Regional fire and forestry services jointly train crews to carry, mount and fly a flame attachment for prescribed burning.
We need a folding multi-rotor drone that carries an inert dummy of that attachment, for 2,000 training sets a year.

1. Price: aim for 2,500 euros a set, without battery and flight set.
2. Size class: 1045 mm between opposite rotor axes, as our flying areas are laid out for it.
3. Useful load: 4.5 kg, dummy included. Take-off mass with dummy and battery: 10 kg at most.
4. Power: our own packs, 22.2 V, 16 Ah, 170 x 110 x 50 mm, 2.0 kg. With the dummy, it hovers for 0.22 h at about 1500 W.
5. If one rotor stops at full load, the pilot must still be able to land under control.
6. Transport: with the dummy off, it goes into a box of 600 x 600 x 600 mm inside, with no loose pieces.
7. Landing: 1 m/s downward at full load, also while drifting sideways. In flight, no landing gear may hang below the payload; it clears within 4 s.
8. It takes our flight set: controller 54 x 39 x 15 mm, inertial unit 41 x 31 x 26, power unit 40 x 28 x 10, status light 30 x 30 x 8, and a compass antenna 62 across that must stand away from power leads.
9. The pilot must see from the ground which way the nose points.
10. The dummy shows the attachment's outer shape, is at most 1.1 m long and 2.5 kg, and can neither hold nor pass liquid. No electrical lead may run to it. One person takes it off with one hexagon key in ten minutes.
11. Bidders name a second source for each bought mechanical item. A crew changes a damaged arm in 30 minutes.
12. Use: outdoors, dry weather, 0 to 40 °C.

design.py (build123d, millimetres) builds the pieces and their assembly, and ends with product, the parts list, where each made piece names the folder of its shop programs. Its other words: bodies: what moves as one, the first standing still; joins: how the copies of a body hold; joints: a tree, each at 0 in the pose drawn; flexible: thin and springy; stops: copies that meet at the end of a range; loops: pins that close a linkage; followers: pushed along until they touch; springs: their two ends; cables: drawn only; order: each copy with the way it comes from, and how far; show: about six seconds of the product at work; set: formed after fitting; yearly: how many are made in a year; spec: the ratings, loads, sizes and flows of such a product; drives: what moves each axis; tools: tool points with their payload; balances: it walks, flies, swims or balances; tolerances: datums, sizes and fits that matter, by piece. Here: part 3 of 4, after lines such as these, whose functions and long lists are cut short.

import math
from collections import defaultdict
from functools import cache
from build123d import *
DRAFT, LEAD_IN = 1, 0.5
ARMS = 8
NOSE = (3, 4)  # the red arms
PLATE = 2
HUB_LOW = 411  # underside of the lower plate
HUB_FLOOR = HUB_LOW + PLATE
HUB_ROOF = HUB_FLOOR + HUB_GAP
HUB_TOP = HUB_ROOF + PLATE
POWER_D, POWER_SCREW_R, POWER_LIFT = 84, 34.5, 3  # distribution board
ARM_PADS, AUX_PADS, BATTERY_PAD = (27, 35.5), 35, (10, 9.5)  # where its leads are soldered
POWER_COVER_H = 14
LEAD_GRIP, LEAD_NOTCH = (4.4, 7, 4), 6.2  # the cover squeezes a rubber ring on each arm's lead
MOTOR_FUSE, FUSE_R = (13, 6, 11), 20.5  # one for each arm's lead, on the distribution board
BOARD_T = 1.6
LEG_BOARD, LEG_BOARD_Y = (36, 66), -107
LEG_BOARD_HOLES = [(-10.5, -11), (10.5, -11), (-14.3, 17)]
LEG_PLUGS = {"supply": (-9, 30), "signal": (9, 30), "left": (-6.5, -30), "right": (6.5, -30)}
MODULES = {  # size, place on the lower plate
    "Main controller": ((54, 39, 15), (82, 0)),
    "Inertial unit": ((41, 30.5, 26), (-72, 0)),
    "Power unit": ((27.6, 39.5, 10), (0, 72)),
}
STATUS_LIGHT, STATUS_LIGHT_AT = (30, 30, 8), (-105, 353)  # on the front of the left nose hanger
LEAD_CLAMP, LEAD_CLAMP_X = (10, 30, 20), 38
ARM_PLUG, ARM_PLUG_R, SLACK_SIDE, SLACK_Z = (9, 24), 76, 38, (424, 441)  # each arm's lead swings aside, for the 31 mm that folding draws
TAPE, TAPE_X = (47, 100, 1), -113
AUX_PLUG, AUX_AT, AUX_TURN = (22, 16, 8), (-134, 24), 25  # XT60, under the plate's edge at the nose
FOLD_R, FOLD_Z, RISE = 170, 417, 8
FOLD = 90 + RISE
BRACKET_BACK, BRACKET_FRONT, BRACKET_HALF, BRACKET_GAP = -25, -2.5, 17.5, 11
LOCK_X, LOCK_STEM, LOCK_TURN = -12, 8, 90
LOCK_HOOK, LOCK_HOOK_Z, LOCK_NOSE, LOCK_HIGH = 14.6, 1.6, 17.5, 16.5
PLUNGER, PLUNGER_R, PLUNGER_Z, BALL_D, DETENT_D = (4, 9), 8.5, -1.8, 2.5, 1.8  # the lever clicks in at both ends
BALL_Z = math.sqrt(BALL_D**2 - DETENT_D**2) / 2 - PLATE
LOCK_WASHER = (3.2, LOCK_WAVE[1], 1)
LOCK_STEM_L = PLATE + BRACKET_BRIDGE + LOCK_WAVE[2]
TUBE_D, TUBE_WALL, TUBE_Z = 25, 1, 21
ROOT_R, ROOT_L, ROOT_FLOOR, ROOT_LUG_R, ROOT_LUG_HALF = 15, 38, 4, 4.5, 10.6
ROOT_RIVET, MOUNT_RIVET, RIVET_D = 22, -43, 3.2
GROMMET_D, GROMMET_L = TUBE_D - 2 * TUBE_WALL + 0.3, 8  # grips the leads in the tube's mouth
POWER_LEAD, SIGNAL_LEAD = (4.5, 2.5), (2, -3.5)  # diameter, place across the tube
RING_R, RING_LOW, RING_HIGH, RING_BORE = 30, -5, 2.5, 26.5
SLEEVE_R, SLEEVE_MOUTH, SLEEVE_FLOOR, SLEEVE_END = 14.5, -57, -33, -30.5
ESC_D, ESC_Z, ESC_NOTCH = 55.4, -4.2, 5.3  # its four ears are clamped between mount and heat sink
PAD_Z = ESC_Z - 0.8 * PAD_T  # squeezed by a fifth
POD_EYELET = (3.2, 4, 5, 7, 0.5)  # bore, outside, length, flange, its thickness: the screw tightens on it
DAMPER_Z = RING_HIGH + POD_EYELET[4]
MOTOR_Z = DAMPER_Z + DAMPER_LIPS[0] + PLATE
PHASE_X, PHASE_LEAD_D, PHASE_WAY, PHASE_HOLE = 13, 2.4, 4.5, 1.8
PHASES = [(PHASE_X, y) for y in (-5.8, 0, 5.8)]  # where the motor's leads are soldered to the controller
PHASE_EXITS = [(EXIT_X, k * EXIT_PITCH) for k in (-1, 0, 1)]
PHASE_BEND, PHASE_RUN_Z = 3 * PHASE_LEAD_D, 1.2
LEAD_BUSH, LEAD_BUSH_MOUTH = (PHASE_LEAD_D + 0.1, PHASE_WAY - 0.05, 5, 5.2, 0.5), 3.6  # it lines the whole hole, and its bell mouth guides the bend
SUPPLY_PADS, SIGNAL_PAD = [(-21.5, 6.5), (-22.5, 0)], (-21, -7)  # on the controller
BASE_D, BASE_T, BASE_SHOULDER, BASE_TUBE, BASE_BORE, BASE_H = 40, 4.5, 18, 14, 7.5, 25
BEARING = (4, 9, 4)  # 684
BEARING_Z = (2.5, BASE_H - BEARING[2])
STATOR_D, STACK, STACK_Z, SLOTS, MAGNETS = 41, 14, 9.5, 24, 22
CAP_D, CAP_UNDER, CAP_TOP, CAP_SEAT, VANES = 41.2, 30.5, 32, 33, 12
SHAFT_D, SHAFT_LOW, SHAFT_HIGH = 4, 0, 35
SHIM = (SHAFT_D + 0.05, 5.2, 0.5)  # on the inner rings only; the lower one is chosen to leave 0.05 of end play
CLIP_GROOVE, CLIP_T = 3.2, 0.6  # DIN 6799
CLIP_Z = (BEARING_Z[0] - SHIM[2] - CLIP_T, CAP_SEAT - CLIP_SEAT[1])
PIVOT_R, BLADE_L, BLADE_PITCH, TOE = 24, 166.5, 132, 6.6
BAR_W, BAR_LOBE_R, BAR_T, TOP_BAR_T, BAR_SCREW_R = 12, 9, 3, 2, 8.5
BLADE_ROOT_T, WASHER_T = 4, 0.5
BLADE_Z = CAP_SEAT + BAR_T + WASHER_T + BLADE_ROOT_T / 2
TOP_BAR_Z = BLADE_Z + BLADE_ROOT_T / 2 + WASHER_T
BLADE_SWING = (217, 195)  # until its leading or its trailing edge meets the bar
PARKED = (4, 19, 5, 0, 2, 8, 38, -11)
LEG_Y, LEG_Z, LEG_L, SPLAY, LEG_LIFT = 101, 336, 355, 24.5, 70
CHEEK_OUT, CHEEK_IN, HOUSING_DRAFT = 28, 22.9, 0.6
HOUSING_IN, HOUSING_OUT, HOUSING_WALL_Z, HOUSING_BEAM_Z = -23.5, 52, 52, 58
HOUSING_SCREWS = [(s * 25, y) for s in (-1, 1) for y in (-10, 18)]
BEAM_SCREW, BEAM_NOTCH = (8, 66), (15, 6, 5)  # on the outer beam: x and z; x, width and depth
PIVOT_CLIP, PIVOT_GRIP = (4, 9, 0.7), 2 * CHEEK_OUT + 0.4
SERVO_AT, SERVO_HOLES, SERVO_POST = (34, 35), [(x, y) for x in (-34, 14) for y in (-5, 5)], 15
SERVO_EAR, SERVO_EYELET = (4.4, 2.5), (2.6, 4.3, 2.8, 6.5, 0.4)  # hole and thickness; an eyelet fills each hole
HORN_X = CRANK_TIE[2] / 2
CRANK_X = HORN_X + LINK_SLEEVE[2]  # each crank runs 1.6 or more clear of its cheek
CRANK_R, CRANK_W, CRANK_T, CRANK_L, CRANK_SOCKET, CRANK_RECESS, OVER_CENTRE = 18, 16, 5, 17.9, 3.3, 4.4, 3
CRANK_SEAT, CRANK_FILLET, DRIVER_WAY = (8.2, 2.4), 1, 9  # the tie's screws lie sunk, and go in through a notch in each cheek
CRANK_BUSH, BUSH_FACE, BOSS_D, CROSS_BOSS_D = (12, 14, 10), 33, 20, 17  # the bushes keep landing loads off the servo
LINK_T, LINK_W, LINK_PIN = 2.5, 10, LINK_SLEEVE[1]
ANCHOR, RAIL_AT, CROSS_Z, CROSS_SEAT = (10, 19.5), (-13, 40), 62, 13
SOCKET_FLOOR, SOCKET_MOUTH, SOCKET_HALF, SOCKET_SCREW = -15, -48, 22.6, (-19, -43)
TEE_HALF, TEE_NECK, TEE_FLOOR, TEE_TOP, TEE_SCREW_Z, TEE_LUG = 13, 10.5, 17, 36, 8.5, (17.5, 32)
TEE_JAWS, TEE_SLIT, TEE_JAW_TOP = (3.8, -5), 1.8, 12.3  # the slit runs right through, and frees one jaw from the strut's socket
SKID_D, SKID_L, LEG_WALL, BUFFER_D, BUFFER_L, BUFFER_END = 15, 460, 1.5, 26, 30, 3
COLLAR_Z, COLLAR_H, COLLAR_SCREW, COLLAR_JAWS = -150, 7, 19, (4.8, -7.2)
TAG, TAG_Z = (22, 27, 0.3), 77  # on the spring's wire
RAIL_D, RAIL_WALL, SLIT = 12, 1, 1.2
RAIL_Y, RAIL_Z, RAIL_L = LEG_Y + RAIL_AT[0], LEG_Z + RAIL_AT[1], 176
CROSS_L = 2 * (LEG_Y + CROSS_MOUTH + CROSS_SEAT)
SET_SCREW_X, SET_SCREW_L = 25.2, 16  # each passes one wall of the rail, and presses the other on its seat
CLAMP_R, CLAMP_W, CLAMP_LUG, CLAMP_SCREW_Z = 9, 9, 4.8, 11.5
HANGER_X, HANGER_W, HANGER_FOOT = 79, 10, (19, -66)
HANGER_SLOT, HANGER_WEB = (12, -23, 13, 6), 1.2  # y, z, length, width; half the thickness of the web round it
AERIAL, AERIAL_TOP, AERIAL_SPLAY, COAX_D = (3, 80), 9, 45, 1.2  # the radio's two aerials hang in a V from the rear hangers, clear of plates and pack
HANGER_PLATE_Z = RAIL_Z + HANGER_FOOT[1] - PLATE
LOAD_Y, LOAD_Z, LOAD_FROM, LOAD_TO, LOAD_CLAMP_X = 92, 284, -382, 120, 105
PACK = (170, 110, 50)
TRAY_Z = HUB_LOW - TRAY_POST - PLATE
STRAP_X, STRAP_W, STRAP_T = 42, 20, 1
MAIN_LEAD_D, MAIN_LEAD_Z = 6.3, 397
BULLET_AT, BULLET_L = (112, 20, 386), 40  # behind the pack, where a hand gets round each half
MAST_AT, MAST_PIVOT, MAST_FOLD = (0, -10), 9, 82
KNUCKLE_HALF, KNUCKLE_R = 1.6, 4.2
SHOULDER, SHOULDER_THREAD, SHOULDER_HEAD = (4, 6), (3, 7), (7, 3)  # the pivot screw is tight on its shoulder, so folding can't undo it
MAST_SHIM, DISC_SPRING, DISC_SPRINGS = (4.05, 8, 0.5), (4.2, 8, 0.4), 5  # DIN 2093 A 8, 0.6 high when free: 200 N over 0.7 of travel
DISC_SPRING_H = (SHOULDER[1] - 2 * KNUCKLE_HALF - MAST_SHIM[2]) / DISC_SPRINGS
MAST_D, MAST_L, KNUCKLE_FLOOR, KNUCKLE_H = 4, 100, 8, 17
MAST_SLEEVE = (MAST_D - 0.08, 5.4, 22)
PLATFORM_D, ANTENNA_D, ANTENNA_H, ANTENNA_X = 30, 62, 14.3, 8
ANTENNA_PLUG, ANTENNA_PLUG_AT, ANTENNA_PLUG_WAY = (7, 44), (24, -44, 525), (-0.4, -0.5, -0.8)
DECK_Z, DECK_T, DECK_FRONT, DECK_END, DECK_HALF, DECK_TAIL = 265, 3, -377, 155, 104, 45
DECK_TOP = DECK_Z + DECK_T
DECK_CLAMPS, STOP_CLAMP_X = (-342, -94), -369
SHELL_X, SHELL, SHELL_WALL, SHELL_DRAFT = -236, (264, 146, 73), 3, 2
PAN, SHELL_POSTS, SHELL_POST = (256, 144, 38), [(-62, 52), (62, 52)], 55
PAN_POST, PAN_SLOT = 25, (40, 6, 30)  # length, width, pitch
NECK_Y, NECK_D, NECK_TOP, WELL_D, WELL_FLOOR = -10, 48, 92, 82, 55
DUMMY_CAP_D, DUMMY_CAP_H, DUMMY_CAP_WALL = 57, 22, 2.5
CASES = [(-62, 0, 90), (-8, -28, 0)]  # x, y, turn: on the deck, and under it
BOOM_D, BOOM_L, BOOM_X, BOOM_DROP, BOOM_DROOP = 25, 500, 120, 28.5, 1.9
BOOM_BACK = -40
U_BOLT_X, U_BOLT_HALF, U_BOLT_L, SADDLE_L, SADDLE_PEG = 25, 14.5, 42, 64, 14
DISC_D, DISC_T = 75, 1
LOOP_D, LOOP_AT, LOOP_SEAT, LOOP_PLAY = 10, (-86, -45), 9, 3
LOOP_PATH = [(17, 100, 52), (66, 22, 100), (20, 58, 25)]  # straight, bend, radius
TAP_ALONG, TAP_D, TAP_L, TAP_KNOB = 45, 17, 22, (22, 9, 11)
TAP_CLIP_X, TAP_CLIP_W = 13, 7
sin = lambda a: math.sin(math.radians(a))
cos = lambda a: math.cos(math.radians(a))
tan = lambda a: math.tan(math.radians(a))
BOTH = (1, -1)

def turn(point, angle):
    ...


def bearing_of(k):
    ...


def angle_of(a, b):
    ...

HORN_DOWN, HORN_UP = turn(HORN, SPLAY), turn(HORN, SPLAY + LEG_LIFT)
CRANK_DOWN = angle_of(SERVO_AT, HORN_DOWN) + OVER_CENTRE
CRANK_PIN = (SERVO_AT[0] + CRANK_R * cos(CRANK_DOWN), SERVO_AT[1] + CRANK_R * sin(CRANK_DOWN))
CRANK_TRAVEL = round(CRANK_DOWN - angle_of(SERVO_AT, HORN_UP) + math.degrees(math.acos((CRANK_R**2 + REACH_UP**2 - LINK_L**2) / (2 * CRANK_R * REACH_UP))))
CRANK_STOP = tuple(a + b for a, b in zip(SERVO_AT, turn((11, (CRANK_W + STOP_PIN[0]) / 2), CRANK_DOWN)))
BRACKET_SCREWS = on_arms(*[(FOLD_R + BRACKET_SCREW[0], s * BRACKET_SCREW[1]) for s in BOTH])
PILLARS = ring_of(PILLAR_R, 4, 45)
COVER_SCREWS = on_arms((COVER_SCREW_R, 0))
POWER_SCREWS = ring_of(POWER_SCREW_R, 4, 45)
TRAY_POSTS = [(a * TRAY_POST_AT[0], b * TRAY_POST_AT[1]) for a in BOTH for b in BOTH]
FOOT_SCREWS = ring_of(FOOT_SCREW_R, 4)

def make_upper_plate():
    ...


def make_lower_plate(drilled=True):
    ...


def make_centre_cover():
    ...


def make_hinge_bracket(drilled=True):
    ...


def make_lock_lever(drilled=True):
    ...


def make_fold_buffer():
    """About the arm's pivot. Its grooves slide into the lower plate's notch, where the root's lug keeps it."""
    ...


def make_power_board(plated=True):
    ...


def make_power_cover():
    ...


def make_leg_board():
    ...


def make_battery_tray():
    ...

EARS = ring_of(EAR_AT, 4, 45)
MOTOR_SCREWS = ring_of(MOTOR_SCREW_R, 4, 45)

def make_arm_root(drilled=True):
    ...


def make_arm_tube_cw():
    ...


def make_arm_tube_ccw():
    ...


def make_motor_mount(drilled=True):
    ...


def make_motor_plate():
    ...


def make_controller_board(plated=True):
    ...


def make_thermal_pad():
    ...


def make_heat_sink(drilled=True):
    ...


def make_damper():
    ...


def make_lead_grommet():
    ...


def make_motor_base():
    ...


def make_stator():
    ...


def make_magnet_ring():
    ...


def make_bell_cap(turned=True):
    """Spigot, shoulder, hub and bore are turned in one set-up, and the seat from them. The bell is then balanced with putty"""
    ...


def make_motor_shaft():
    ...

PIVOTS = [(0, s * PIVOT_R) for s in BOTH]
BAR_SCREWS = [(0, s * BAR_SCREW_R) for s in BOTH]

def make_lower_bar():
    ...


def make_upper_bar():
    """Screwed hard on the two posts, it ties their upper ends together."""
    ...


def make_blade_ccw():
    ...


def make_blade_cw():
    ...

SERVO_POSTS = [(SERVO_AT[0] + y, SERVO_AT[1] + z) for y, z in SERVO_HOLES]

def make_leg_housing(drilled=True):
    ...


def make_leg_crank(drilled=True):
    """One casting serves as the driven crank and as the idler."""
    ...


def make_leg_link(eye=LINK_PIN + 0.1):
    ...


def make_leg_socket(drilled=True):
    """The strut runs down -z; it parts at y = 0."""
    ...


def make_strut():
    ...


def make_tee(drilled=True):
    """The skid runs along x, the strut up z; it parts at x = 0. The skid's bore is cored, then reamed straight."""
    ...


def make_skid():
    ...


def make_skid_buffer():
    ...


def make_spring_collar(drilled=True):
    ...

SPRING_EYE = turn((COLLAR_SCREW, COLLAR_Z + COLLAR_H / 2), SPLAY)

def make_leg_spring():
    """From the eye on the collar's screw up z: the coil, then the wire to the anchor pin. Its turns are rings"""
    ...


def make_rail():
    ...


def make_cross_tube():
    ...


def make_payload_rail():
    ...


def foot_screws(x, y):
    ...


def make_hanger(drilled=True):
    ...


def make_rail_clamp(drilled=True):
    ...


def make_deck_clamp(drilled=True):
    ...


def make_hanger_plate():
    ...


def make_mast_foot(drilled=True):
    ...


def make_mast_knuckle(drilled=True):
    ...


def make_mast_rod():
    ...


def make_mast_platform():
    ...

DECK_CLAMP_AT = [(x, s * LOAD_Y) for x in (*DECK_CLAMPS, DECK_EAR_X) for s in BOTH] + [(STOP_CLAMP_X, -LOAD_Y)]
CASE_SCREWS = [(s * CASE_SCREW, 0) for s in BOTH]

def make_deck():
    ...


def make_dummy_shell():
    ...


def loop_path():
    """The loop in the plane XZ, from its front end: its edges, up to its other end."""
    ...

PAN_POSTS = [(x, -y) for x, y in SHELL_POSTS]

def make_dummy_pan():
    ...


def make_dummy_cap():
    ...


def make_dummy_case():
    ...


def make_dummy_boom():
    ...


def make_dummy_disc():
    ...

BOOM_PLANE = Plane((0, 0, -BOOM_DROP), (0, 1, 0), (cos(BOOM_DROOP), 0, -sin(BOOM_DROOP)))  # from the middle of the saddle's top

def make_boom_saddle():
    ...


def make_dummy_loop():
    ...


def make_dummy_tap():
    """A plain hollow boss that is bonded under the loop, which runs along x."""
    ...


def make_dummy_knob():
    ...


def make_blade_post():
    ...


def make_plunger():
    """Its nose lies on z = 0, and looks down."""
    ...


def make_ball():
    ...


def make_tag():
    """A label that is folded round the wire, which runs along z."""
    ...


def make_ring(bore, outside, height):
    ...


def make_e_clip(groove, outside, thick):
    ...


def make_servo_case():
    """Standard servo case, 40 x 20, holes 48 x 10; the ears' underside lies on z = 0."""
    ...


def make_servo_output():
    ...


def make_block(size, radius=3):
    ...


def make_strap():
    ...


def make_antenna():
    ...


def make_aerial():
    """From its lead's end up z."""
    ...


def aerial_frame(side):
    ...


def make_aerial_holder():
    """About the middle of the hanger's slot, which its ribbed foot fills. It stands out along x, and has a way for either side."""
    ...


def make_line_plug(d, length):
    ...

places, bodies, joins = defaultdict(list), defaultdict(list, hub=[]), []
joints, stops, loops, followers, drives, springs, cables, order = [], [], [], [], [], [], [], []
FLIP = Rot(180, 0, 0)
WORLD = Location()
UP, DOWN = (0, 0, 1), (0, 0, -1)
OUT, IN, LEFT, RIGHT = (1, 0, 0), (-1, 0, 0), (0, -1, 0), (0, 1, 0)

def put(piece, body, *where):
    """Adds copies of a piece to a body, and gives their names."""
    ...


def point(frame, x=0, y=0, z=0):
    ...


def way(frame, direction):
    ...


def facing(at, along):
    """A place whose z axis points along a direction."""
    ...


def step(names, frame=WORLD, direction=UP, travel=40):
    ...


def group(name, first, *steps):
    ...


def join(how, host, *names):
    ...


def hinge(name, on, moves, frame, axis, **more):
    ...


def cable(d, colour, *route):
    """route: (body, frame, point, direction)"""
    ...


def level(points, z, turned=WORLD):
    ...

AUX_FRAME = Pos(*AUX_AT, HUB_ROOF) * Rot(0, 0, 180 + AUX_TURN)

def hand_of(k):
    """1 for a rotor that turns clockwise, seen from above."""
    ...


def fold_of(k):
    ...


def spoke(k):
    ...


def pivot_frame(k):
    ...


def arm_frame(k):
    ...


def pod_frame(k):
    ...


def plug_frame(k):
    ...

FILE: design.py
def lay_motor(k):
    """The motor on its plate, built aside."""
    arm, rotor, n = f"arm {k + 1}", f"rotor {k + 1}", k + 1
    motor = pod_frame(k) * Pos(0, 0, MOTOR_Z)
    bell = motor * Rot(0, 0, PARKED[k])
    cap, ring, shaft = (put(name, rotor, bell) for name in ("Bell cap", "Magnet ring", "Motor shaft"))
    base, stator = (put(name, arm, motor) for name in ("Motor base", "Stator"))
    outer = put("Bearing outer ring", arm, *[motor * Pos(0, 0, z) for z in BEARING_Z])
    inner = put("Bearing inner ring", rotor, *[motor * Pos(0, 0, z) for z in BEARING_Z])
    clip, keeper = (put("Shaft clip", rotor, bell * Pos(0, 0, z)) for z in CLIP_Z)
    low_shim, high_shim = (put("Bearing shim", rotor, bell * Pos(0, 0, z)) for z in (BEARING_Z[0] - SHIM[2], BASE_H))
    plate = put("Motor plate", arm, motor * Pos(0, 0, -PLATE))
    screws = put("Motor screw, thread lock", arm, *[motor * p for p in level(MOTOR_SCREWS, -PLATE, FLIP)])
    bushes = put("Lead bush", arm, *[motor * p for p in level(PHASE_EXITS, BASE_T + LEAD_BUSH[4], FLIP)])
    dampers = put("Motor damper", arm, *[pod_frame(k) * p for p in level(EARS, DAMPER_Z)])
    eyelets = put("Damper eyelet", arm, *[pod_frame(k) * p for p in level(EARS, RING_HIGH)])
    join("glue", cap, *ring)
    join("press", cap, *shaft)
    join("glue", base, *stator, *bushes)
    join("press", base, *outer)
    join("press", shaft, *inner)  # a push fit
    hinge(rotor, arm, rotor, motor, (0, 0, -hand_of(k)))
    drives.append({"joint": rotor, "by": stator + ring, "rated": 0.4, "peak": 0.54, "speed": 8880 * 6})
    turning = group(f"bell {n}", cap, step(group(f"shaft {n}", shaft, step(keeper, bell, (-1, 0, 0), 8)), motor), step(ring, motor, DOWN), step(high_shim, motor, DOWN))
    floating = group(f"motor plate {n}", plate, step(dampers, motor, DOWN, 8), step(eyelets, motor, DOWN, 8))
    return group(f"motor {n}", base, step([outer[0], inner[0]], motor, DOWN), step([outer[1], inner[1]], motor), *[step([bush], motor) for bush in bushes],
                 step(stator, motor), step(turning, motor), step(low_shim, motor, DOWN),
                 {"put": clip, "path": [way(bell, (-4.9, 0, 0)), way(motor, (0, 0, -10))]}, step(floating, motor, DOWN), step(screws, motor, DOWN))

def lay_propeller(k):
    """Bars and blades, and the steps that fit them."""
    rotor, bell = f"rotor {k + 1}", pod_frame(k) * Pos(0, 0, MOTOR_Z) * Rot(0, 0, PARKED[k])
    lower = put("Lower blade bar", rotor, bell * Pos(0, 0, CAP_SEAT))
    fixing = put("Bar screw, thread lock", rotor, *[bell * p for p in level(BAR_SCREWS, CAP_SEAT + BAR_T)])
    posts, waves, over = (put(name, rotor, *[bell * p for p in level(PIVOTS, z)])
                          for name, z in (("Blade post", CAP_SEAT), ("Blade wave washer", CAP_SEAT + BAR_T), ("Blade washer", TOP_BAR_Z - WASHER_T)))
    join("press", lower, *posts)
    upper = put("Red upper blade bar" if k in NOSE else "Upper blade bar", rotor, bell * Pos(0, 0, TOP_BAR_Z))
    pivots = put("Blade screw, thread lock", rotor, *[bell * p for p in level(PIVOTS, TOP_BAR_Z + TOP_BAR_T)])
    blades = []
    for side, letter, washer in zip(BOTH, "ab", waves):
        name, root = f"blade {k + 1}{letter}", bell * Pos(0, side * PIVOT_R, BLADE_Z)
        blades += put("Blade CW" if hand_of(k) > 0 else "Blade CCW", name, root * Rot(0, 0, 180 + side * TOE))
        hinge(name, rotor, name, root, (0, 0, -side), range=[0, BLADE_SWING[side != hand_of(k)]], holds_by=[washer, blades[-1]])
    bar = group(f"blade bar {k + 1}", lower, step(posts, bell, DOWN, 12))
    return [step(names, bell) for names in (bar, fixing, waves, *[[b] for b in blades[::hand_of(k)]], over, upper, pivots)]


def lay_arm(k):
    """A whole arm, built aside; gives the steps that hinge it to the hub."""
    arm, red, frame, pod = f"arm {k + 1}", k in NOSE, arm_frame(k), pod_frame(k)
    root = put("Red arm root" if red else "Arm root", arm, frame)
    mouth = frame * Plane.YZ.offset(ROOT_FLOOR).location * Pos(0, TUBE_Z)
    pipe, grommet = put("Arm tube CW" if hand_of(k) > 0 else "Arm tube CCW", arm, mouth), put("Lead grommet", arm, mouth)
    mount = put("Red motor mount" if red else "Motor mount", arm, pod)
    rivets = []
    for side in BOTH:
        for seat in (frame * facing((ROOT_RIVET, side * ROOT_R, TUBE_Z), (0, side, 0)), pod * facing((MOUNT_RIVET, 0, side * ROOT_R), (0, 0, side))):
            rivets.append(step(put("Rivet", arm, seat), seat, travel=12))
    board = put("Motor controller board", arm, pod * Pos(0, 0, ESC_Z))
    pad = put("Thermal pad", arm, pod * Pos(0, 0, PAD_Z))
    sink = put("Heat sink", arm, pod)
    screws = put("Pod screw, thread lock", arm, *[pod * p for p in level(EARS, RING_HIGH + POD_EYELET[2])])
    join("glue", pipe, *root, *mount)
    join("press", pipe, *grommet)
    join("glue", sink, *pad)  # self-adhesive
    motor = lay_motor(k)
    # The leads' tinned ends go into the board with the motor lifted, and are soldered from below before the heat sink goes on.
    whole = group(arm, pipe, step(grommet, frame, (-1, 0, 0)), step(root, frame, (-1, 0, 0)), step(mount, frame, (1, 0, 0)), *rivets, step(board, pod, DOWN), step(motor, pod),
                  step(group(f"heat sink {k + 1}", sink, step(pad, pod)), pod, DOWN), step(screws, pod, travel=22), *lay_propeller(k))
    pin = put("Arm pivot screw, thread lock", "hub", pivot_frame(k) * facing((0, -BRACKET_HALF, 0), (0, -1, 0)))
    # The lever holds the raised arm; a folded arm hangs against its buffer.
    hinge(f"fold {k + 1}", "hub", arm, pivot_frame(k), (0, 1, 0), range=[0, fold_of(k)], after={f"lock {k + 1}": LOCK_TURN}, holds_by=[f"Lock lever-{k + 1}", root[0]])
    stops.append({"joint": f"fold {k + 1}", "at": 0, "between": [root[0], f"Hinge bracket-{k + 1}"]})
    if k not in NOSE:
        stops.append({"joint": f"fold {k + 1}", "at": FOLD, "between": [root[0], f"Fold buffer-{k + 1}"]})
    hook = {"at": point(pivot_frame(k), LOCK_X + LOCK_HOOK, 0, HUB_TOP - FOLD_Z + LOCK_HOOK_Z), "axis": way(spoke(k), (0, -1, 0)), "angle": 15}  # tooth first, then the lug swings in
    return [{"put": whole, "turn": hook, "path": [way(spoke(k), (1, 0, -2.8)), way(spoke(k), (60, 0, 0))]}, step(pin, spoke(k), (0, -1, 0))]


def lay_lock(k):
    """The steps that fit a lever with its plunger from above, and its spring and screw from below."""
    n, seat = k + 1, pivot_frame(k) * Pos(LOCK_X, 0, HUB_TOP - FOLD_Z)
    lock, detent, bracket = f"lock {n}", f"detent {n}", f"Hinge bracket-{n}"
    lever = put("Lock lever", lock, seat)
    plunger, ball = put("Lock plunger", lock, seat * Pos(-PLUNGER_R, 0, PLUNGER_Z)), put("Lock plunger ball", detent, seat * Pos(-PLUNGER_R, 0, BALL_Z))
    spring = put("Lock wave washer", lock, seat * Pos(0, 0, -LOCK_STEM_L))
    washer = put("Lock washer", lock, seat * Pos(0, 0, -LOCK_STEM_L) * FLIP)
    screw = put("Lock screw", lock, seat * Pos(0, 0, -LOCK_STEM_L - LOCK_WASHER[2]) * FLIP)
    hinge(lock, "hub", lock, seat, UP, range=[0, LOCK_TURN], holds_by=[ball[0], bracket])
    joints.append({"name": detent, "type": "slide", "on": lock, "moves": detent, "at": point(seat, -PLUNGER_R, 0, BALL_Z), "axis": list(UP), "range": [0, 0.55]})
    followers.append({"joint": detent, "between": [ball[0], bracket], "toward": -1})
    stops.extend({"joint": lock, "at": at, "between": [plunger[0], "Upper plate-1"]} for at in (0, LOCK_TURN))
    return [step(group(f"lever {n}", lever, step(plunger + ball, travel=20))), step(group(f"lever screw {n}", screw, step(washer, travel=12), step(spring, travel=12)), direction=DOWN, travel=50)]


def gear_frame(side):
    return Rot(0, 0, 90 - 90 * side) * Pos(0, LEG_Y, LEG_Z)


def lay_gear(side):
    """One leg with its drive, rail and hangers, built aside. Both servos lie toward the nose."""
    word, frame, front = "right" if side > 0 else "left", gear_frame(side), -side
    leg, crank = f"{word} leg", f"{word} crank"
    strut, ahead, astern = frame * Rot(SPLAY, 0, 0), (front, 0, 0), (-front, 0, 0)
    across = lambda x, at, angle=0, out=1: frame * Plane((front * x, *at), (0, cos(angle), sin(angle)), (front * out, 0, 0)).location

    socket = put("Leg socket", leg, strut)
    pipe = put("Strut", leg, strut * Pos(0, 0, TEE_FLOOR - LEG_L))
    foot = strut * Pos(0, 0, -LEG_L) * Rot(0, 0, 90 - 90 * side)
    tee = put("Tee", leg, foot)
    skid = put("Skid", leg, foot * Plane.YZ.offset(BUFFER_END - SKID_L / 2).location)
    buffers = [put("Skid buffer", leg, foot * facing((s * SKID_L / 2, 0, 0), (-s, 0, 0))) for s in BOTH]
    collar = put("Spring collar", leg, strut * Pos(0, 0, COLLAR_Z))
    socket_screw = put("Strut screw, thread lock", leg, strut * facing((6, *SOCKET_SCREW), (1, 0, 0)))
    collar_screw = put("Strut screw, thread lock", leg, strut * facing((COLLAR_JAWS[0], COLLAR_SCREW, COLLAR_Z + COLLAR_H / 2), (1, 0, 0)))
    tee_screws = put("Skid screw, thread lock", leg, foot * facing((0, TEE_NECK, TEE_SCREW_Z), (0, 1, 0))) + put("Tee screw, thread lock", leg, foot * facing((TEE_LUG[0], TEE_JAWS[0], TEE_LUG[1]), (0, 1, 0)))
    join("clamp", pipe, *socket, *tee, *collar)
    join("clamp", tee, *skid)
    join("press", skid, *buffers[0], *buffers[1])
    limb = group(leg, pipe, step(collar, strut, UP, 150), step(socket, strut), step(socket_screw, strut, (1, 0, 0)), step(tee, strut, DOWN), step(skid, foot, (1, 0, 0), 250),
                 step(tee_screws, foot, (0, 1, 0)), *[step(b, foot, (s, 0, 0)) for b, s in zip(buffers, BOTH)])

    housing = put("Leg housing", "hub", frame)
    pivot, anchor = put("Leg pivot pin", "hub", across(-CHEEK_OUT, (0, 0), 0, -1)), put("Spring anchor pin", "hub", across(-27.5, ANCHOR))
    clip = put("Leg pivot clip", "hub", across(PIVOT_GRIP - CHEEK_OUT, (0, 0), 90))
    pins = [put("Crank stop pin", "hub", across(s * CHEEK_OUT, CRANK_STOP, 0, -s)) for s in BOTH]
    bushes = [put("Crank bush", "hub", across(s * BUSH_FACE, SERVO_AT, 0, -s)) for s in BOTH]
    beam = put("Cover screw, thread lock", "hub", *[frame * facing((s * BEAM_SCREW[0], HOUSING_OUT - (BEAM_SCREW[0] - 2.8) * tan(DRAFT), BEAM_SCREW[1]), RIGHT) for s in BOTH])
    join("press", housing, *anchor, *sum(pins + bushes, []))  # the bushes are sold oversize
    ears = CHEEK_OUT + SERVO_POST + SERVO_EAR[1]
    posts = put("Servo post", "hub", *[across(CHEEK_OUT, at) for at in SERVO_POSTS])
    servo = put("Servo case", "hub", across(ears, SERVO_AT, 0, -1)) + put("Servo output", crank, across(ears, SERVO_AT, CRANK_DOWN, -1))
    eyelets = put("Servo eyelet", "hub", *[across(ears + SERVO_EYELET[4], at, 0, -1) for at in SERVO_POSTS])
    servo_screws = put("Servo screw, thread lock", "hub", *[across(ears + SERVO_EYELET[4], at) for at in SERVO_POSTS])
    driven, idler = (put("Leg crank", crank, across(s * CRANK_X, SERVO_AT, CRANK_DOWN, s)) for s in BOTH)
    tie = put("Crank tie", crank, across(-HORN_X, CRANK_PIN))
    centre = put("Crank screw, thread lock", crank, across(CRANK_X + CRANK_RECESS, SERVO_AT, 0, -1))
    wire = frame * Pos(0, *SPRING_EYE) * Rot(angle_of(SPRING_EYE, ANCHOR) - 90, 0, 0)
    spring, tag = put("Leg spring", leg, wire), put("Spring tag", leg, wire * Pos(0, 0, TAG_Z))
    join("glue", spring, *tag)  # self-adhesive
    hinge(leg, "hub", leg, frame, (1, 0, 0), range=[-1, LEG_LIFT + 1])  # the linkage ends its travel a degree short of each
    hinge(crank, "hub", crank, frame * Pos(0, *SERVO_AT), (-1, 0, 0), range=[0, CRANK_TRAVEL])
    linking, tying = [], []
    for s, end, arm, pin in zip(BOTH, ("front", "rear"), (driven, idler), pins):
        link, outward, inward = f"{word} {end} link", (s * front, 0, 0), (-s * front, 0, 0)
        rod = put("Leg link", link, across(s * (HORN_X + CRANK_X - LINK_T) / 2, HORN_DOWN, angle_of(HORN_DOWN, CRANK_PIN), s))
        crank_sleeve, horn_sleeve = (put("Link sleeve", body, across(s * HORN_X, at, 0, s)) for body, at in ((crank, CRANK_PIN), (leg, HORN_DOWN)))
        horn_screw = put("Link screw, thread lock", leg, across(s * CRANK_X, HORN_DOWN, 0, s))
        tie_screw = put("Crank tie screw, thread lock", crank, across(s * (CRANK_X + CRANK_T - CRANK_SEAT[1]), CRANK_PIN, 0, s))
        hinge(link, crank, link, frame * Pos(s * front * HORN_X, *CRANK_PIN), (1, 0, 0))
        loops.append({"between": [link, leg], "at": point(frame, s * front * HORN_X, *HORN_DOWN), "axis": [1, 0, 0]})
        stops.append({"joint": crank, "at": 0, "between": arm + pin})
        linking += [step(rod, frame, RIGHT), step(horn_sleeve, frame, outward), step(horn_screw, frame, outward), step(crank_sleeve, frame, inward, 8)]
        tying.append(step(tie_screw, frame, outward, 70))
    drives.append({"joint": crank, "by": servo, "rated": 1, "peak": 3, "speed": 50})
    springs.append({"copy": spring[0], "from": [leg, point(frame, 0, *SPRING_EYE)], "to": ["hub", point(frame, 0, *ANCHOR)]})

    rail = put("Rail", "hub", across(-RAIL_L / 2, RAIL_AT))
    steps = [step(pins[0] + bushes[0], frame, ahead), step(pins[1] + bushes[1], frame, astern), step(beam, frame, RIGHT), step(posts, frame, ahead, 10), step(driven, frame, astern, CRANK_L + 0.5),
             step(servo, frame, ahead), step(eyelets, frame, ahead), step(servo_screws, frame, ahead), step(centre, frame, astern, 60), step(idler, frame, ahead, CRANK_L + 0.5),
             step(limb, strut, DOWN), step(pivot, frame, astern, 65), step(clip, frame, DOWN, 12),
             step(spring, strut, (0, 1, 0)), {"put": tag, "in_place": "wound"}, step(anchor, frame, astern, 60), step(collar_screw, strut, (1, 0, 0)),
             *linking, step(tie, frame, RIGHT), *tying, step(rail, frame, ahead, 130)]
    for end in BOTH:
        seat = frame * Pos(end * HANGER_X, *RAIL_AT)
        hanger, screw = lay_clamp("Hanger", seat, rail, HANGER_FOOT)
        plug = put("Rail plug", "hub", frame * facing((end * RAIL_L / 2, *RAIL_AT), (end, 0, 0)))
        join("press", rail, *plug)
        lock = put("Rail screw, thread lock", "hub", frame * facing((end * SET_SCREW_X, RAIL_AT[0] + RAIL_D / 2 - RAIL_WALL - 0.13 - SET_SCREW_L, RAIL_AT[1]), (0, -1, 0)))
        steps += [step(lock, frame, (0, -1, 0), SET_SCREW_L + 2), step(hanger, frame, (end, 0, 0)), screw, step(plug, frame, (end, 0, 0))]
    return housing, group(f"{word} gear", housing, *steps)


def holder_frame(side):
    return Pos(HANGER_X, side * (RAIL_Y + HANGER_SLOT[0]), RAIL_Z + HANGER_SLOT[1])


def lay_aerial(side, hanger):
    """The steps that clip one of the radio's aerials to a rear hanger."""
    seat = holder_frame(side) * aerial_frame(side)
    holder, aerial = put("Aerial holder", "hub", holder_frame(side)), put("Aerial", "hub", seat)
    join("press", holder, hanger, *aerial)
    return [step(holder, direction=OUT, travel=8), step(aerial, seat, travel=2 * AERIAL_TOP)]


def lay_mast():
    """The centre cover with the antenna on it, built aside."""
    base = Pos(*MAST_AT, HUB_TOP + PLATE)
    pivot = base * Pos(0, 0, MAST_PIVOT)
    cover, foot = put("Centre cover", "hub", Pos(0, 0, HUB_TOP)), put("Mast foot", "hub", base)
    screws = put("Mast foot screw, thread lock", "hub", *[base * p for p in level(FOOT_SCREWS, -PLATE, FLIP)])
    seat = pivot * facing((0, KNUCKLE_HALF, 0), LEFT)
    pin, shim = put("Mast pivot screw, thread lock", "hub", seat), put("Mast shim", "hub", seat * Pos(0, 0, 2 * KNUCKLE_HALF))
    discs = put("Mast disc spring", "hub", *[seat * Pos(0, 0, SHOULDER[1] - (k + 1 - k % 2) * DISC_SPRING_H) * Rot(180 * (k % 2), 0, 0) for k in range(DISC_SPRINGS)])
    sprung = group("mast pivot", pin, *[step([ring], direction=RIGHT, travel=16) for ring in discs + shim])
    knuckle, rod = put("Mast knuckle", "mast", pivot), put("Mast rod", "mast", pivot * Pos(0, 0, KNUCKLE_FLOOR))
    sleeve = put("Mast sleeve", "mast", pivot * Pos(0, 0, KNUCKLE_H))
    platform = put("Mast platform", "mast", pivot * Pos(0, 0, KNUCKLE_FLOOR + MAST_L))
    antenna = put("Antenna", "mast", pivot * Pos(ANTENNA_X, 0, KNUCKLE_FLOOR + MAST_L + 2))
    join("glue", rod, *knuckle, *platform)
    join("press", rod, *sleeve)  # shrunk on
    join("glue", platform, *antenna)  # foam tape
    hinge("mast", "hub", "mast", pivot, (0, -1, 0), range=[0, MAST_FOLD], holds_by=shim + knuckle)
    stops.append({"joint": "mast", "at": 0, "between": knuckle + foot})
    return group("mast", cover, step(foot), step(screws, direction=DOWN), step(knuckle), step(sprung, direction=LEFT, travel=16), step(rod), step(sleeve, travel=MAST_L), step(platform), step(antenna))


def lay_clamp(piece, seat, rail, foot, screw="Clamp screw, thread lock"):
    """Gives the clamp with its inserts, and the step that fits its screw."""
    clamp = put(piece, "hub", seat)
    insert = put("Clamp insert", "hub", seat * facing((0, -CLAMP_LUG, CLAMP_SCREW_Z), (0, -1, 0)))
    feet = put("Foot insert", "hub", *[seat * p for p in level(foot_screws(0, foot[0]), foot[1], FLIP)])
    join("clamp", rail, *clamp)
    join("press", clamp, *insert, *feet)  # melted in
    whole = group(clamp[0].lower(), clamp, step(insert, seat, (0, -1, 0)), step(feet, seat, DOWN))
    return whole, step(put(screw, "hub", seat * facing((0, CLAMP_LUG, CLAMP_SCREW_Z), (0, 1, 0))), seat, (0, 1, 0), 12)


def lay_dummy():
    """The inert payload with its rails, built aside; gives the steps that hang it under the hub."""
    deck = put("Dummy deck", "hub", Pos(0, 0, DECK_Z))
    steps, fixing = [], []
    for side in BOTH:
        rail = put("Payload rail", "hub", facing((LOAD_FROM, side * LOAD_Y, LOAD_Z), (1, 0, 0)))
        outward, threaded, feet = Rot(0, 0, 90 - 90 * side), [], [at for at in DECK_CLAMP_AT if at[1] * side > 0]
        for x in sorted([x for x, y in feet] + [end * LOAD_CLAMP_X for end in BOTH]):
            seat, hangs = Pos(x, side * LOAD_Y, LOAD_Z) * outward, abs(x) == LOAD_CLAMP_X
            piece, drop = ("Rail clamp", HANGER_PLATE_Z - LOAD_Z) if hangs else ("Deck clamp", LOAD_Z - DECK_TOP)
            clamp, screw = lay_clamp(piece, seat * Rot(0, 180 * hangs, 0), rail, (0, -drop), "Thumb screw" if x == STOP_CLAMP_X else "Clamp screw, thread lock")
            threaded += [step(clamp, direction=(1, 0, 0), travel=LOAD_TO - x + CLAMP_W), screw]
        for end in BOTH:
            x, y, top = end * HANGER_X, side * (RAIL_Y + HANGER_FOOT[0]), end * side > 0
            plate = put("Hanger plate", "hub", Plane((x, y, HANGER_PLATE_Z + PLATE * (not top)), (end, 0, 0), UP if top else DOWN).location)
            threaded += [step(plate), step(put("Plate screw, thread lock", "hub", *level(foot_screws(end * LOAD_CLAMP_X, side * LOAD_Y), HANGER_PLATE_Z + PLATE)))]
            fixing += put("Plate screw, thread lock", "hub", *level(foot_screws(x, y), HANGER_PLATE_Z, FLIP))
        plug = put("Rail plug", "hub", facing((LOAD_FROM, side * LOAD_Y, LOAD_Z), (-1, 0, 0)))
        join("press", rail, *plug)
        steps += [step(group(rail[0].lower(), rail, *threaded, step(plug, direction=(-1, 0, 0)))),
                  step(put("Plate screw, thread lock", "hub", *level([p for at in feet for p in foot_screws(*at)], DECK_Z, FLIP)), direction=DOWN)]

    for (x, y, angle), piece, z, turned, out in zip(CASES, ("Dark dummy case", "Pale dummy case"), (DECK_TOP, DECK_Z), (WORLD, FLIP), (UP, DOWN)):
        seat = Pos(x, y, z) * Rot(0, 0, angle) * turned
        steps += [step(put(piece, "hub", seat), direction=out), step(put("Tapping screw", "hub", *[seat * p for p in level(CASE_SCREWS, -DECK_T, FLIP)]), seat, DOWN)]

    top, under = Pos(SHELL_X, 0, DECK_TOP), Pos(SHELL_X, 0, DECK_Z) * FLIP
    pan, shell = put("Dummy pan", "hub", under), put("Dummy shell", "hub", top)
    cap = put("Dummy cap", "hub", top * Pos(0, NECK_Y, NECK_TOP + DUMMY_CAP_WALL - DUMMY_CAP_H))
    start = top * Pos(*LOOP_AT, LOOP_SEAT - DECK_T - PAN[2])
    loop = put("Dummy loop", "hub", start)
    straight = loop_path()[2]
    seat = start * Pos(straight.position_at(TAP_ALONG / straight.length)) * Rot(0, 90 - LOOP_PATH[0][1], 0)
    tap, knob = put("Dummy tap", "hub", seat), put("Dummy knob", "hub", seat * Pos(0, 0, -TAP_L))
    clips = put("Dummy band", "hub", *[seat * Pos(s * TAP_CLIP_X, 0, 0) for s in BOTH])
    join("clamp", loop, *clips)
    join("glue", shell, *cap)
    join("glue", loop, *pan, *tap)
    join("glue", tap, *knob)
    steps += [step(put("Pan post", "hub", *[under * p for p in level(PAN_POSTS, 0)]), direction=DOWN), step(put("Shell post", "hub", *[top * p for p in level(SHELL_POSTS, 0)])),
              step(shell, travel=100), step(put("Shell screw, nylon patch", "hub", *[top * p for p in level(SHELL_POSTS, SHELL_POST + SHELL_WALL)])), step(cap),
              step(pan, direction=DOWN), step(put("Shell screw, nylon patch", "hub", *[under * p for p in level(PAN_POSTS, PAN_POST + SHELL_WALL)]), direction=DOWN),
              step(group("dummy loop", loop, {"put": clips, "along": loop[0]}), direction=DOWN), step(tap, seat, DOWN), step(knob, seat, DOWN)]

    saddle = Pos(BOOM_X, 0, DECK_Z)
    axis = saddle * BOOM_PLANE.location * Pos(0, 0, BOOM_BACK)
    steps.append(step(put("Boom saddle", "hub", saddle), direction=DOWN))
    boom = put("Dummy boom", "hub", axis)
    bolts = put("U-bolt", "hub", *[saddle * Pos(s * U_BOLT_X, 0, -BOOM_DROP - s * U_BOLT_X * tan(BOOM_DROOP)) * Rot(0, 0, 90) for s in BOTH])
    nuts = put("U-bolt nut", "hub", *[Pos(BOOM_X + a * U_BOLT_X, b * U_BOLT_HALF, DECK_TOP) for a in BOTH for b in BOTH])
    join("clamp", boom, *bolts)
    steps += [step(boom, direction=DOWN), step(bolts, direction=DOWN, travel=70), step(nuts)]
    for piece, z in (("Dummy disc", 0), ("Disc washer", DISC_T), ("Disc screw, thread lock", DISC_T + 1)):
        steps.append(step(put(piece, "hub", axis * Pos(0, 0, BOOM_L + z)), axis))
    return [step(group("payload dummy", deck, *steps), direction=DOWN, travel=150), step(fixing, direction=DOWN, travel=120)]


def lay_hub():
    """Everything in the order in which it goes together."""
    floor = put("Lower plate", "hub", Pos(0, 0, HUB_LOW))
    below = lambda points: put("Plate screw, thread lock", "hub", *level(points, HUB_LOW, FLIP))
    above = lambda points, z: put("Plate screw, thread lock", "hub", *level(points, z))
    brackets = put("Hinge bracket", "hub", *map(pivot_frame, range(ARMS)))
    main = [{"put": floor}, step(brackets), step(put("Pillar", "hub", *level(PILLARS, HUB_FLOOR))), step(below(BRACKET_SCREWS + PILLARS), direction=DOWN)]

    board_z, leg_board = HUB_FLOOR + POWER_LIFT, [(x, LEG_BOARD_Y + y) for x, y in LEG_BOARD_HOLES]
    board = put("Distribution board", "hub", Pos(0, 0, board_z))
    fuses = put("Motor fuse", "hub", *[spoke(k) * Pos(FUSE_R, 0, board_z + BOARD_T) * Rot(0, 0, 90) for k in range(ARMS)])
    join("glue", board, *fuses)  # soldered
    main += [step(put("Board spacer", "hub", *level(POWER_SCREWS + leg_board, HUB_FLOOR))), step(group("distribution board", board, step(fuses))),
             step(put("Lead grip", "hub", *[spoke(k) * facing((POWER_D / 2 - 3, 0, board_z + BOARD_T + LEAD_GRIP[1] / 2), (1, 0, 0)) for k in range(ARMS)])),
             step(put("Distribution cover", "hub", Pos(0, 0, board_z + BOARD_T))), step(put("Leg control board", "hub", Pos(0, LEG_BOARD_Y, board_z))),
             step(put("Board cover screw", "hub", *level(POWER_SCREWS, board_z + BOARD_T + POWER_COVER_H))), step(put("Board screw", "hub", *level(leg_board, board_z + BOARD_T))),
             step(put("Board nut", "hub", *level(POWER_SCREWS + leg_board, HUB_LOW, FLIP)), direction=DOWN)]
    for name, (size, at) in MODULES.items():
        module = put(name, "hub", Pos(*at, HUB_FLOOR))
        join("glue", floor, *module)  # foam tape
        main.append(step(module))

    clamp = put("Battery lead clamp", "hub", Pos(LEAD_CLAMP_X, 0, HUB_LOW) * FLIP)
    join("glue", floor, *clamp)
    main.append(step(clamp, direction=DOWN))

    cross = put("Cross tube", "hub", facing((0, -CROSS_L / 2, LEG_Z + CROSS_Z), (0, 1, 0)))
    housings, gears = zip(*map(lay_gear, BOTH))
    join("glue", cross, *sum(housings, []))
    main += [step(group("landing gear", cross, *[step(gear, direction=(0, side, 0)) for gear, side in zip(gears, BOTH)]), direction=DOWN),
             step(above([(x, side * (LEG_Y + y)) for side in BOTH for x, y in HOUSING_SCREWS], HUB_FLOOR))]
    main += [step(put("Tray post", "hub", *level(TRAY_POSTS, TRAY_Z + PLATE)), direction=DOWN), step(above(TRAY_POSTS, HUB_FLOOR))]

    roof = put("Upper plate", "hub", Pos(0, 0, HUB_ROOF))
    nuts = put("Press nut", "hub", *level(COVER_SCREWS, HUB_ROOF, FLIP))
    tape, plug = put("Nose tape", "hub", Pos(TAPE_X, 0, HUB_TOP)), put("Auxiliary plug", "hub", AUX_FRAME * FLIP)
    join("press", roof, *nuts)
    join("glue", roof, *tape, *plug)
    main += [step(group("upper plate", roof, step(nuts, direction=DOWN), step(tape), step(plug, direction=DOWN))), step(above(BRACKET_SCREWS + PILLARS, HUB_TOP))]
    for k in range(ARMS):
        buffer = put("Fold buffer", "hub", pivot_frame(k))
        join("press", floor, *buffer)
        main += [*lay_lock(k), step(buffer, spoke(k), (1, 0, 0))]
    for k in range(ARMS):
        main += lay_arm(k)
    for k in range(ARMS):
        main.append({"put": put("Arm plug", "hub", plug_frame(k)), "path": [way(spoke(k), (-25, 0, 0)), [0, 0, 50]]})
    main += [step(lay_mast()), step(put("Cover screw, thread lock", "hub", *level(COVER_SCREWS, HUB_TOP + PLATE)))]

    tray = put("Battery tray", "hub", Pos(0, 0, TRAY_Z))
    pack, straps = put("Battery", "hub", Pos(0, 0, TRAY_Z + PLATE)), put("Battery strap", "hub", *[Pos(s * STRAP_X, 0, TRAY_Z) for s in BOTH])
    join("tie", pack, *straps)
    join("tie", tray, *straps)
    main += [step(group("battery", tray, step(pack), {"put": straps, "in_place": "wound"}), direction=DOWN, travel=80),
             step(put("Plate screw, thread lock", "hub", *level(TRAY_POSTS, TRAY_Z, FLIP)), direction=DOWN)]
    light = put("Status light", "hub", Plane((-HANGER_X - HANGER_W / 2, *STATUS_LIGHT_AT), UP, IN).location)
    join("glue", light, "Hanger-3")  # foam tape
    main += [*lay_dummy(), step(light, direction=IN, travel=20), *lay_aerial(1, "Hanger-1"), *lay_aerial(-1, "Hanger-4")]
    order.extend(main)


BOARD_TOP = HUB_FLOOR + POWER_LIFT + BOARD_T


def wire_arm(k):
    """Power and signal through bracket, root and tube to the motor's controller; the phases up to the stator."""
    arm, ray, frame, pod, top = f"arm {k + 1}", spoke(k), arm_frame(k), pod_frame(k), ESC_Z + BOARD_T
    inside = lambda y: [("hub", ray, (FOLD_R + BRACKET_BACK - 4, y, FOLD_Z + 13), (1, 0, 0.2)), *[(arm, frame, (ROOT_FLOOR + x, y, TUBE_Z), OUT) for x in (0, GROMMET_L)],
                        (arm, pod, (SLEEVE_FLOOR - 3, y, 0), OUT)]
    plug = [("hub", plug_frame(k), (0, 0, z), UP) for z in (0, ARM_PLUG[1])]
    cable(POWER_LEAD[0], "black", *[("hub", ray, (r, 0, BOARD_TOP + z), OUT) for r, z in ((ARM_PADS[1] - 3, 2.3), (POWER_D / 2 - 3, LEAD_GRIP[1] / 2), (POWER_D / 2 + 1, LEAD_GRIP[1] / 2))], plug[0])
    cable(POWER_LEAD[0], "black", plug[1], *inside(POWER_LEAD[1]), (arm, pod, (SUPPLY_PADS[1][0], POWER_LEAD[1], top + 2.3), OUT))
    size, (x, y) = MODULES["Main controller"]
    port, entry = Vector(x - 18, 4.5 * (3.5 - k), HUB_FLOOR + size[2]), Vector(*turn((ARM_PLUG_R + 14, math.copysign(SLACK_SIDE - 8, sin(bearing_of(k))), HUB_ROOF - 3), bearing_of(k)))
    heading = Vector(entry.X - port.X, entry.Y - port.Y).normalized()
    cable(SIGNAL_LEAD[0], "#a8442c", ("hub", WORLD, port, UP), ("hub", WORLD, port + heading * 10 + (0, 0, 16), heading), ("hub", WORLD, entry, heading + turn(OUT, bearing_of(k))),
          *inside(SIGNAL_LEAD[1]), (arm, pod, (*SIGNAL_PAD, top + 1), (1, -0.4, 0)))
    dive = math.degrees(math.acos(1 - (PHASE_RUN_Z - top) / PHASE_BEND))
    for (x0, y0), (x1, y1) in zip(PHASE_EXITS, PHASES):
        route = [((x0, y0, MOTOR_Z + STACK_Z - 2.5), DOWN), ((x0, y0, PHASE_RUN_Z + PHASE_BEND), DOWN), ((x0 + PHASE_BEND, y0, PHASE_RUN_Z), OUT),
                 ((x1 - PHASE_BEND * sin(dive), y1, PHASE_RUN_Z), OUT), ((x1, y1, top), (cos(dive), 0, -sin(dive)))]
        cable(PHASE_LEAD_D, "black", *[(arm, pod, at, along) for at, along in route])

def wire_hub():
    hub = lambda *route: [("hub", WORLD, at, along) for at, along in route]
    plug = lambda name, up=0: (LEG_PLUGS[name][0], LEG_BOARD_Y + LEG_PLUGS[name][1], BOARD_TOP + up)
    low, high, rear, plugs = BOARD_TOP + 1.5, HUB_ROOF - 12, PACK[0] / 2, []
    for side, colour in zip(BOTH, ("red", "black")):  # the battery's leads
        x, y = BATTERY_PAD[0], side * BATTERY_PAD[1]
        u, v, w = BULLET_AT[0], side * BULLET_AT[1], BULLET_AT[2]
        cable(MAIN_LEAD_D, colour, *hub(((x, y, BOARD_TOP - BOARD_T), DOWN), ((x + 19, y, MAIN_LEAD_Z), OUT), ((rear - 15, y, MAIN_LEAD_Z), OUT), ((u, v, w), OUT)))
        cable(MAIN_LEAD_D, colour, *hub(((u + BULLET_L, v, w), OUT), ((u + BULLET_L + 20, v, w - 20), DOWN), ((u + BULLET_L, v, w - 40), IN), ((rear, v, w - 30), IN)))
        plugs += put(f"Battery plug, {colour}", "hub", facing((u, v, w), OUT))
    order.append(step(plugs, direction=OUT, travel=120))
    (main, (mx, _)), (inertial, (ix, _)), (power, (_, py)) = MODULES.values()
    cable(3, "red", *hub(((0, AUX_PADS, low), RIGHT), ((0, py - power[1] / 2, low), RIGHT)))
    cable(3, "red", *hub(((0, -AUX_PADS, low), LEFT), (plug("supply", 1.5), LEFT)))
    for y, colour in ((1.9, "red"), (-1.9, "black")):  # they leave at the nose, and loop back to the socket
        cable(3, colour, *hub(((-AUX_PADS, -y, low), IN), ((-39.5, -y, low + 0.5), (-1, 0, 0.3)), ((-47, -y, low + 11), (-0.1, 0, 1)), ((-60, -y - 4, HUB_ROOF - 6), IN),
                              ((-128, -y - 22, HUB_ROOF - 12), IN), ((-164 - y, -4, HUB_ROOF - 14), (-0.2, 1, 0.1))),
              ("hub", AUX_FRAME, (AUX_PLUG[0] / 2, -y, -AUX_PLUG[2] / 2), IN))
    cable(2.5, "black", *hub(((power[0] / 2, py, HUB_FLOOR + 5), OUT), ((44, py - 14, high - 3), (1, -1, 0)), ((mx + 12, 14, high - 1), (1, -0.5, 0)), ((mx + 20, 10, HUB_FLOOR + main[2]), DOWN)))
    cable(2.5, "black", *hub(((ix, 10, HUB_FLOOR + inertial[2]), UP), ((ix + 9, 10, HUB_ROOF - 3), OUT), ((mx - 10, 5, HUB_ROOF - 3), OUT), ((mx + 20, 3, HUB_FLOOR + main[2]), DOWN)))
    light = (-HANGER_X - (HANGER_W + STATUS_LIGHT[2]) / 2, STATUS_LIGHT_AT[0])
    cable(2.5, "black", *hub(((*light, STATUS_LIGHT_AT[1] + STATUS_LIGHT[0] / 2), UP), ((*light, HUB_LOW - 2), UP), ((-62, -92, high - 6), (1, 0.6, 0.3)), ((-32, -40, high - 4), (0.2, 1, 0)),
                             ((-16, py - 12, high - 4), (0.6, 1, 0)), ((0, py + 4, HUB_FLOOR + power[2]), DOWN)))
    cable(2, "#a8442c", *hub(((mx + 20, -4, HUB_FLOOR + main[2]), UP), ((mx + 8, -22, high), (-1, -1, 0)), ((24, LEG_BOARD_Y + 32, high - 2), (-1, -1, 0)), (plug("signal"), DOWN)))
    servo = lambda side: ((-CHEEK_OUT - SERVO_POST - 24, side * (LEG_Y + SERVO_AT[0] + 10.2), LEG_Z + SERVO_AT[1]), (0, -side, 0))
    over = lambda side: [((-22, side * 137, low + 6), (-0.4, side, -0.2)), ((-30, side * 160, HUB_LOW - 14), (-0.6, 0, -1)), servo(side)]
    cable(3, "black", *hub((plug("left"), UP), *over(-1)))
    cable(3, "black", *hub((plug("right"), UP), ((0, LEG_BOARD_Y + 6, high), (-0.4, 1, 0)), ((-24, 0, high), RIGHT), ((-22, 100, high - 4), RIGHT), *over(1)))
    for side in BOTH:  # the aerials' leads pass over the lower plate's edge, between two arms
        cable(COAX_D, "grey", *hub(((mx + main[0] / 2, side * 12, HUB_FLOOR + 7), OUT), ((116, side * 24, HUB_FLOOR + 3), (0, side, 0)), ((108, side * 78, HUB_FLOOR + 3), (-0.15, side, 0)),
                                   ((106, side * RAIL_Y, HUB_LOW - 5), DOWN), ((99, side * RAIL_Y, RAIL_Z - 2), DOWN)), ("hub", holder_frame(side) * aerial_frame(side), (0, 0, 0), UP))
    lead = Pos(*MAST_AT, HUB_TOP + PLATE + MAST_PIVOT + KNUCKLE_FLOOR + MAST_L + 8) * Pos(ANTENNA_X + ANTENNA_D / 2 + 8, 0, 0)
    coupling = facing(ANTENNA_PLUG_AT, ANTENNA_PLUG_WAY)
    order.append(step(put("Antenna plug", "hub", coupling)))
    cable(2.5, "black", ("mast", lead, (0, 0, 0), OUT), ("mast", lead, (10, -3, -14), (0, -0.2, -1)), ("hub", coupling, (0, 0, 0), UP))
    cable(2.5, "black", ("hub", coupling, (0, 0, ANTENNA_PLUG[1]), UP),
          *hub(((0, -86, HUB_TOP), (0, -0.2, -1)), ((22, -80, high - 4), (1, 0.6, 0)), ((mx + 4, -20, high - 3), (1, 0.6, 0)), ((mx + 12, -14, HUB_FLOOR + main[2]), DOWN)))


lay_hub()
wire_hub()
for k in range(ARMS):
    wire_arm(k)

# ---------------------------------------------------------------- the product

SCREWS = {
    "Plate screw, thread lock": ("ISO7380", 3, 8),
    "Cover screw, thread lock": ("ISO7380", 3, 6),
    "Motor screw, thread lock": ("ISO7380", 3, 6),
    "Bar screw, thread lock": ("ISO7380", 3, 8),
    "Blade screw, thread lock": ("ISO7380", 3, 8),
    "Link screw, thread lock": ("ISO7380", 4, 8),
    "Crank tie screw, thread lock": ("ISO7380", 4, 12),
    "Arm pivot screw, thread lock": ("ISO4762", 4, 35),
    "Clamp screw, thread lock": ("ISO7380", 3, 10),
    "Strut screw, thread lock": ("ISO7380", 3, 12),
    "Tee screw, thread lock": ("ISO4762", 2.5, 8),
    "Servo screw, thread lock": ("ISO4762", 2.5, 10),
    "Crank screw, thread lock": ("ISO7380", 3, 16),
    "Mast foot screw, thread lock": ("ISO7380", 2.5, 5),
    "Board cover screw": ("ISO7380", 3, 25),
    "Board screw": ("ISO7380", 3, 12),
    "Shell screw, nylon patch": ("ISO7380", 4, 10),
    "Disc screw, thread lock": ("ISO4762", 5, 10),
}

if __name__ == "__main__":
    assembly = Compound(children=[
        *[p * make_lower_plate() for p in places["Lower plate"]],  # Lower plate
        *[p * make_upper_plate() for p in places["Upper plate"]],  # Upper plate
        *[p * make_centre_cover() for p in places["Centre cover"]],  # Centre cover
        *[p * make_hinge_bracket() for p in places["Hinge bracket"]],  # Hinge bracket
        *[p * make_lock_lever() for p in places["Lock lever"]],  # Lock lever
        *[p * make_fold_buffer() for p in places["Fold buffer"]],  # Fold buffer
        *[p * make_power_board() for p in places["Distribution board"]],  # Distribution board
        *[p * make_power_cover() for p in places["Distribution cover"]],  # Distribution cover
        *[p * make_leg_board() for p in places["Leg control board"]],  # Leg control board
        *[p * make_battery_tray() for p in places["Battery tray"]],  # Battery tray
        *[p * make_arm_root() for p in places["Arm root"]],  # Arm root
        *[p * make_arm_root() for p in places["Red arm root"]],  # Red arm root
        *[p * make_arm_tube_cw() for p in places["Arm tube CW"]],  # Arm tube CW
        *[p * make_arm_tube_ccw() for p in places["Arm tube CCW"]],  # Arm tube CCW
        *[p * make_motor_mount() for p in places["Motor mount"]],  # Motor mount
        *[p * make_motor_mount() for p in places["Red motor mount"]],  # Red motor mount
        *[p * make_motor_plate() for p in places["Motor plate"]],  # Motor plate
        *[p * make_controller_board() for p in places["Motor controller board"]],  # Motor controller board
        *[p * make_thermal_pad() for p in places["Thermal pad"]],  # Thermal pad
        *[p * make_heat_sink() for p in places["Heat sink"]],  # Heat sink
        *[p * make_damper() for p in places["Motor damper"]],  # Motor damper
        *[p * make_lead_grommet() for p in places["Lead grommet"]],  # Lead grommet
        *[p * make_motor_base() for p in places["Motor base"]],  # Motor base
        *[p * make_bell_cap() for p in places["Bell cap"]],  # Bell cap
        *[p * make_motor_shaft() for p in places["Motor shaft"]],  # Motor shaft
        *[p * make_lower_bar() for p in places["Lower blade bar"]],  # Lower blade bar
        *[p * make_upper_bar() for p in places["Upper blade bar"]],  # Upper blade bar
        *[p * make_upper_bar() for p in places["Red upper blade bar"]],  # Red upper blade bar
        *[p * make_blade_cw() for p in places["Blade CW"]],  # Blade CW
        *[p * make_blade_ccw() for p in places["Blade CCW"]],  # Blade CCW
        *[p * make_leg_housing() for p in places["Leg housing"]],  # Leg housing
        *[p * make_leg_crank() for p in places["Leg crank"]],  # Leg crank
        *[p * make_leg_link() for p in places["Leg link"]],  # Leg link
        *[p * make_leg_socket() for p in places["Leg socket"]],  # Leg socket
        *[p * make_strut() for p in places["Strut"]],  # Strut
        *[p * make_tee() for p in places["Tee"]],  # Tee
        *[p * make_skid() for p in places["Skid"]],  # Skid
        *[p * make_skid_buffer() for p in places["Skid buffer"]],  # Skid buffer
        *[p * make_spring_collar() for p in places["Spring collar"]],  # Spring collar
        *[p * make_rail() for p in places["Rail"]],  # Rail
        *[p * make_cross_tube() for p in places["Cross tube"]],  # Cross tube
        *[p * make_payload_rail() for p in places["Payload rail"]],  # Payload rail
        *[p * make_hanger() for p in places["Hanger"]],  # Hanger
        *[p * make_hanger_plate() for p in places["Hanger plate"]],  # Hanger plate
        *[p * make_rail_clamp() for p in places["Rail clamp"]],  # Rail clamp
        *[p * make_deck_clamp() for p in places["Deck clamp"]],  # Deck clamp
        *[p * make_mast_foot() for p in places["Mast foot"]],  # Mast foot
        *[p * make_mast_knuckle() for p in places["Mast knuckle"]],  # Mast knuckle
        *[p * make_mast_rod() for p in places["Mast rod"]],  # Mast rod
        *[p * make_mast_platform() for p in places["Mast platform"]],  # Mast platform
        *[p * make_deck() for p in places["Dummy deck"]],  # Dummy deck
        *[p * make_dummy_shell() for p in places["Dummy shell"]],  # Dummy shell
        *[p * make_dummy_pan() for p in places["Dummy pan"]],  # Dummy pan
        *[p * make_dummy_cap() for p in places["Dummy cap"]],  # Dummy cap
        *[p * make_dummy_case() for p in places["Dark dummy case"]],  # Dark dummy case
        *[p * make_dummy_case() for p in places["Pale dummy case"]],  # Pale dummy case
        *[p * make_dummy_boom() for p in places["Dummy boom"]],  # Dummy boom
        *[p * make_dummy_disc() for p in places["Dummy disc"]],  # Dummy disc
        *[p * make_boom_saddle() for p in places["Boom saddle"]],  # Boom saddle
        *[p * make_dummy_loop() for p in places["Dummy loop"]],  # Dummy loop
        *[p * make_dummy_tap() for p in places["Dummy tap"]],  # Dummy tap
        *[p * make_dummy_knob() for p in places["Dummy knob"]],  # Dummy knob
        *[p * make_stator() for p in places["Stator"]],  # Stator
        *[p * make_magnet_ring() for p in places["Magnet ring"]],  # Magnet ring
        *[p * make_ring(5.8, *BEARING[1:]) for p in places["Bearing outer ring"]],  # Bearing outer ring
        *[p * make_ring(SHAFT_D, 5.6, BEARING[2]) for p in places["Bearing inner ring"]],  # Bearing inner ring
        *[p * make_e_clip(CLIP_GROOVE, 7, CLIP_T) for p in places["Shaft clip"]],  # Shaft clip
        *[p * make_ring(*SHIM) for p in places["Bearing shim"]],  # Bearing shim
        *[p * make_blade_post() for p in places["Blade post"]],  # Blade post
        *[p * make_plunger() for p in places["Lock plunger"]],  # Lock plunger
        *[p * make_ball() for p in places["Lock plunger ball"]],  # Lock plunger ball
        *[p * make_servo_case() for p in places["Servo case"]],  # Servo case
        *[p * make_servo_output() for p in places["Servo output"]],  # Servo output
        *[p * make_leg_spring() for p in places["Leg spring"]],  # Leg spring
        *[p * make_tag() for p in places["Spring tag"]],  # Spring tag
        *[p * make_block(PACK, 1) for p in places["Battery"]],  # Battery
        *[p * make_strap() for p in places["Battery strap"]],  # Battery strap
        *[p * make_block(TAPE, 1) for p in places["Nose tape"]],  # Nose tape
        *[p * make_block(AUX_PLUG, 1.5) for p in places["Auxiliary plug"]],  # Auxiliary plug
        *[p * make_block(MOTOR_FUSE, 1) for p in places["Motor fuse"]],  # Motor fuse
        *[p * make_block(MODULES["Main controller"][0]) for p in places["Main controller"]],  # Main controller
        *[p * make_block(MODULES["Inertial unit"][0]) for p in places["Inertial unit"]],  # Inertial unit
        *[p * make_block(MODULES["Power unit"][0]) for p in places["Power unit"]],  # Power unit
        *[p * make_block(STATUS_LIGHT) for p in places["Status light"]],  # Status light
        *[p * make_antenna() for p in places["Antenna"]],  # Antenna
        *[p * make_aerial() for p in places["Aerial"]],  # Aerial
        *[p * make_aerial_holder() for p in places["Aerial holder"]],  # Aerial holder
        *[p * make_line_plug(*ANTENNA_PLUG) for p in places["Antenna plug"]],  # Antenna plug
        *[p * make_ring(*MAST_SLEEVE) for p in places["Mast sleeve"]],  # Mast sleeve
        *[p * make_line_plug(13, BULLET_L) for p in places["Battery plug, red"]],  # Battery plug, red
        *[p * make_line_plug(13, BULLET_L) for p in places["Battery plug, black"]],  # Battery plug, black
        *[p * make_line_plug(*ARM_PLUG) for p in places["Arm plug"]],  # Arm plug
        *[p * make_ring(*LEAD_GRIP) for p in places["Lead grip"]],  # Lead grip
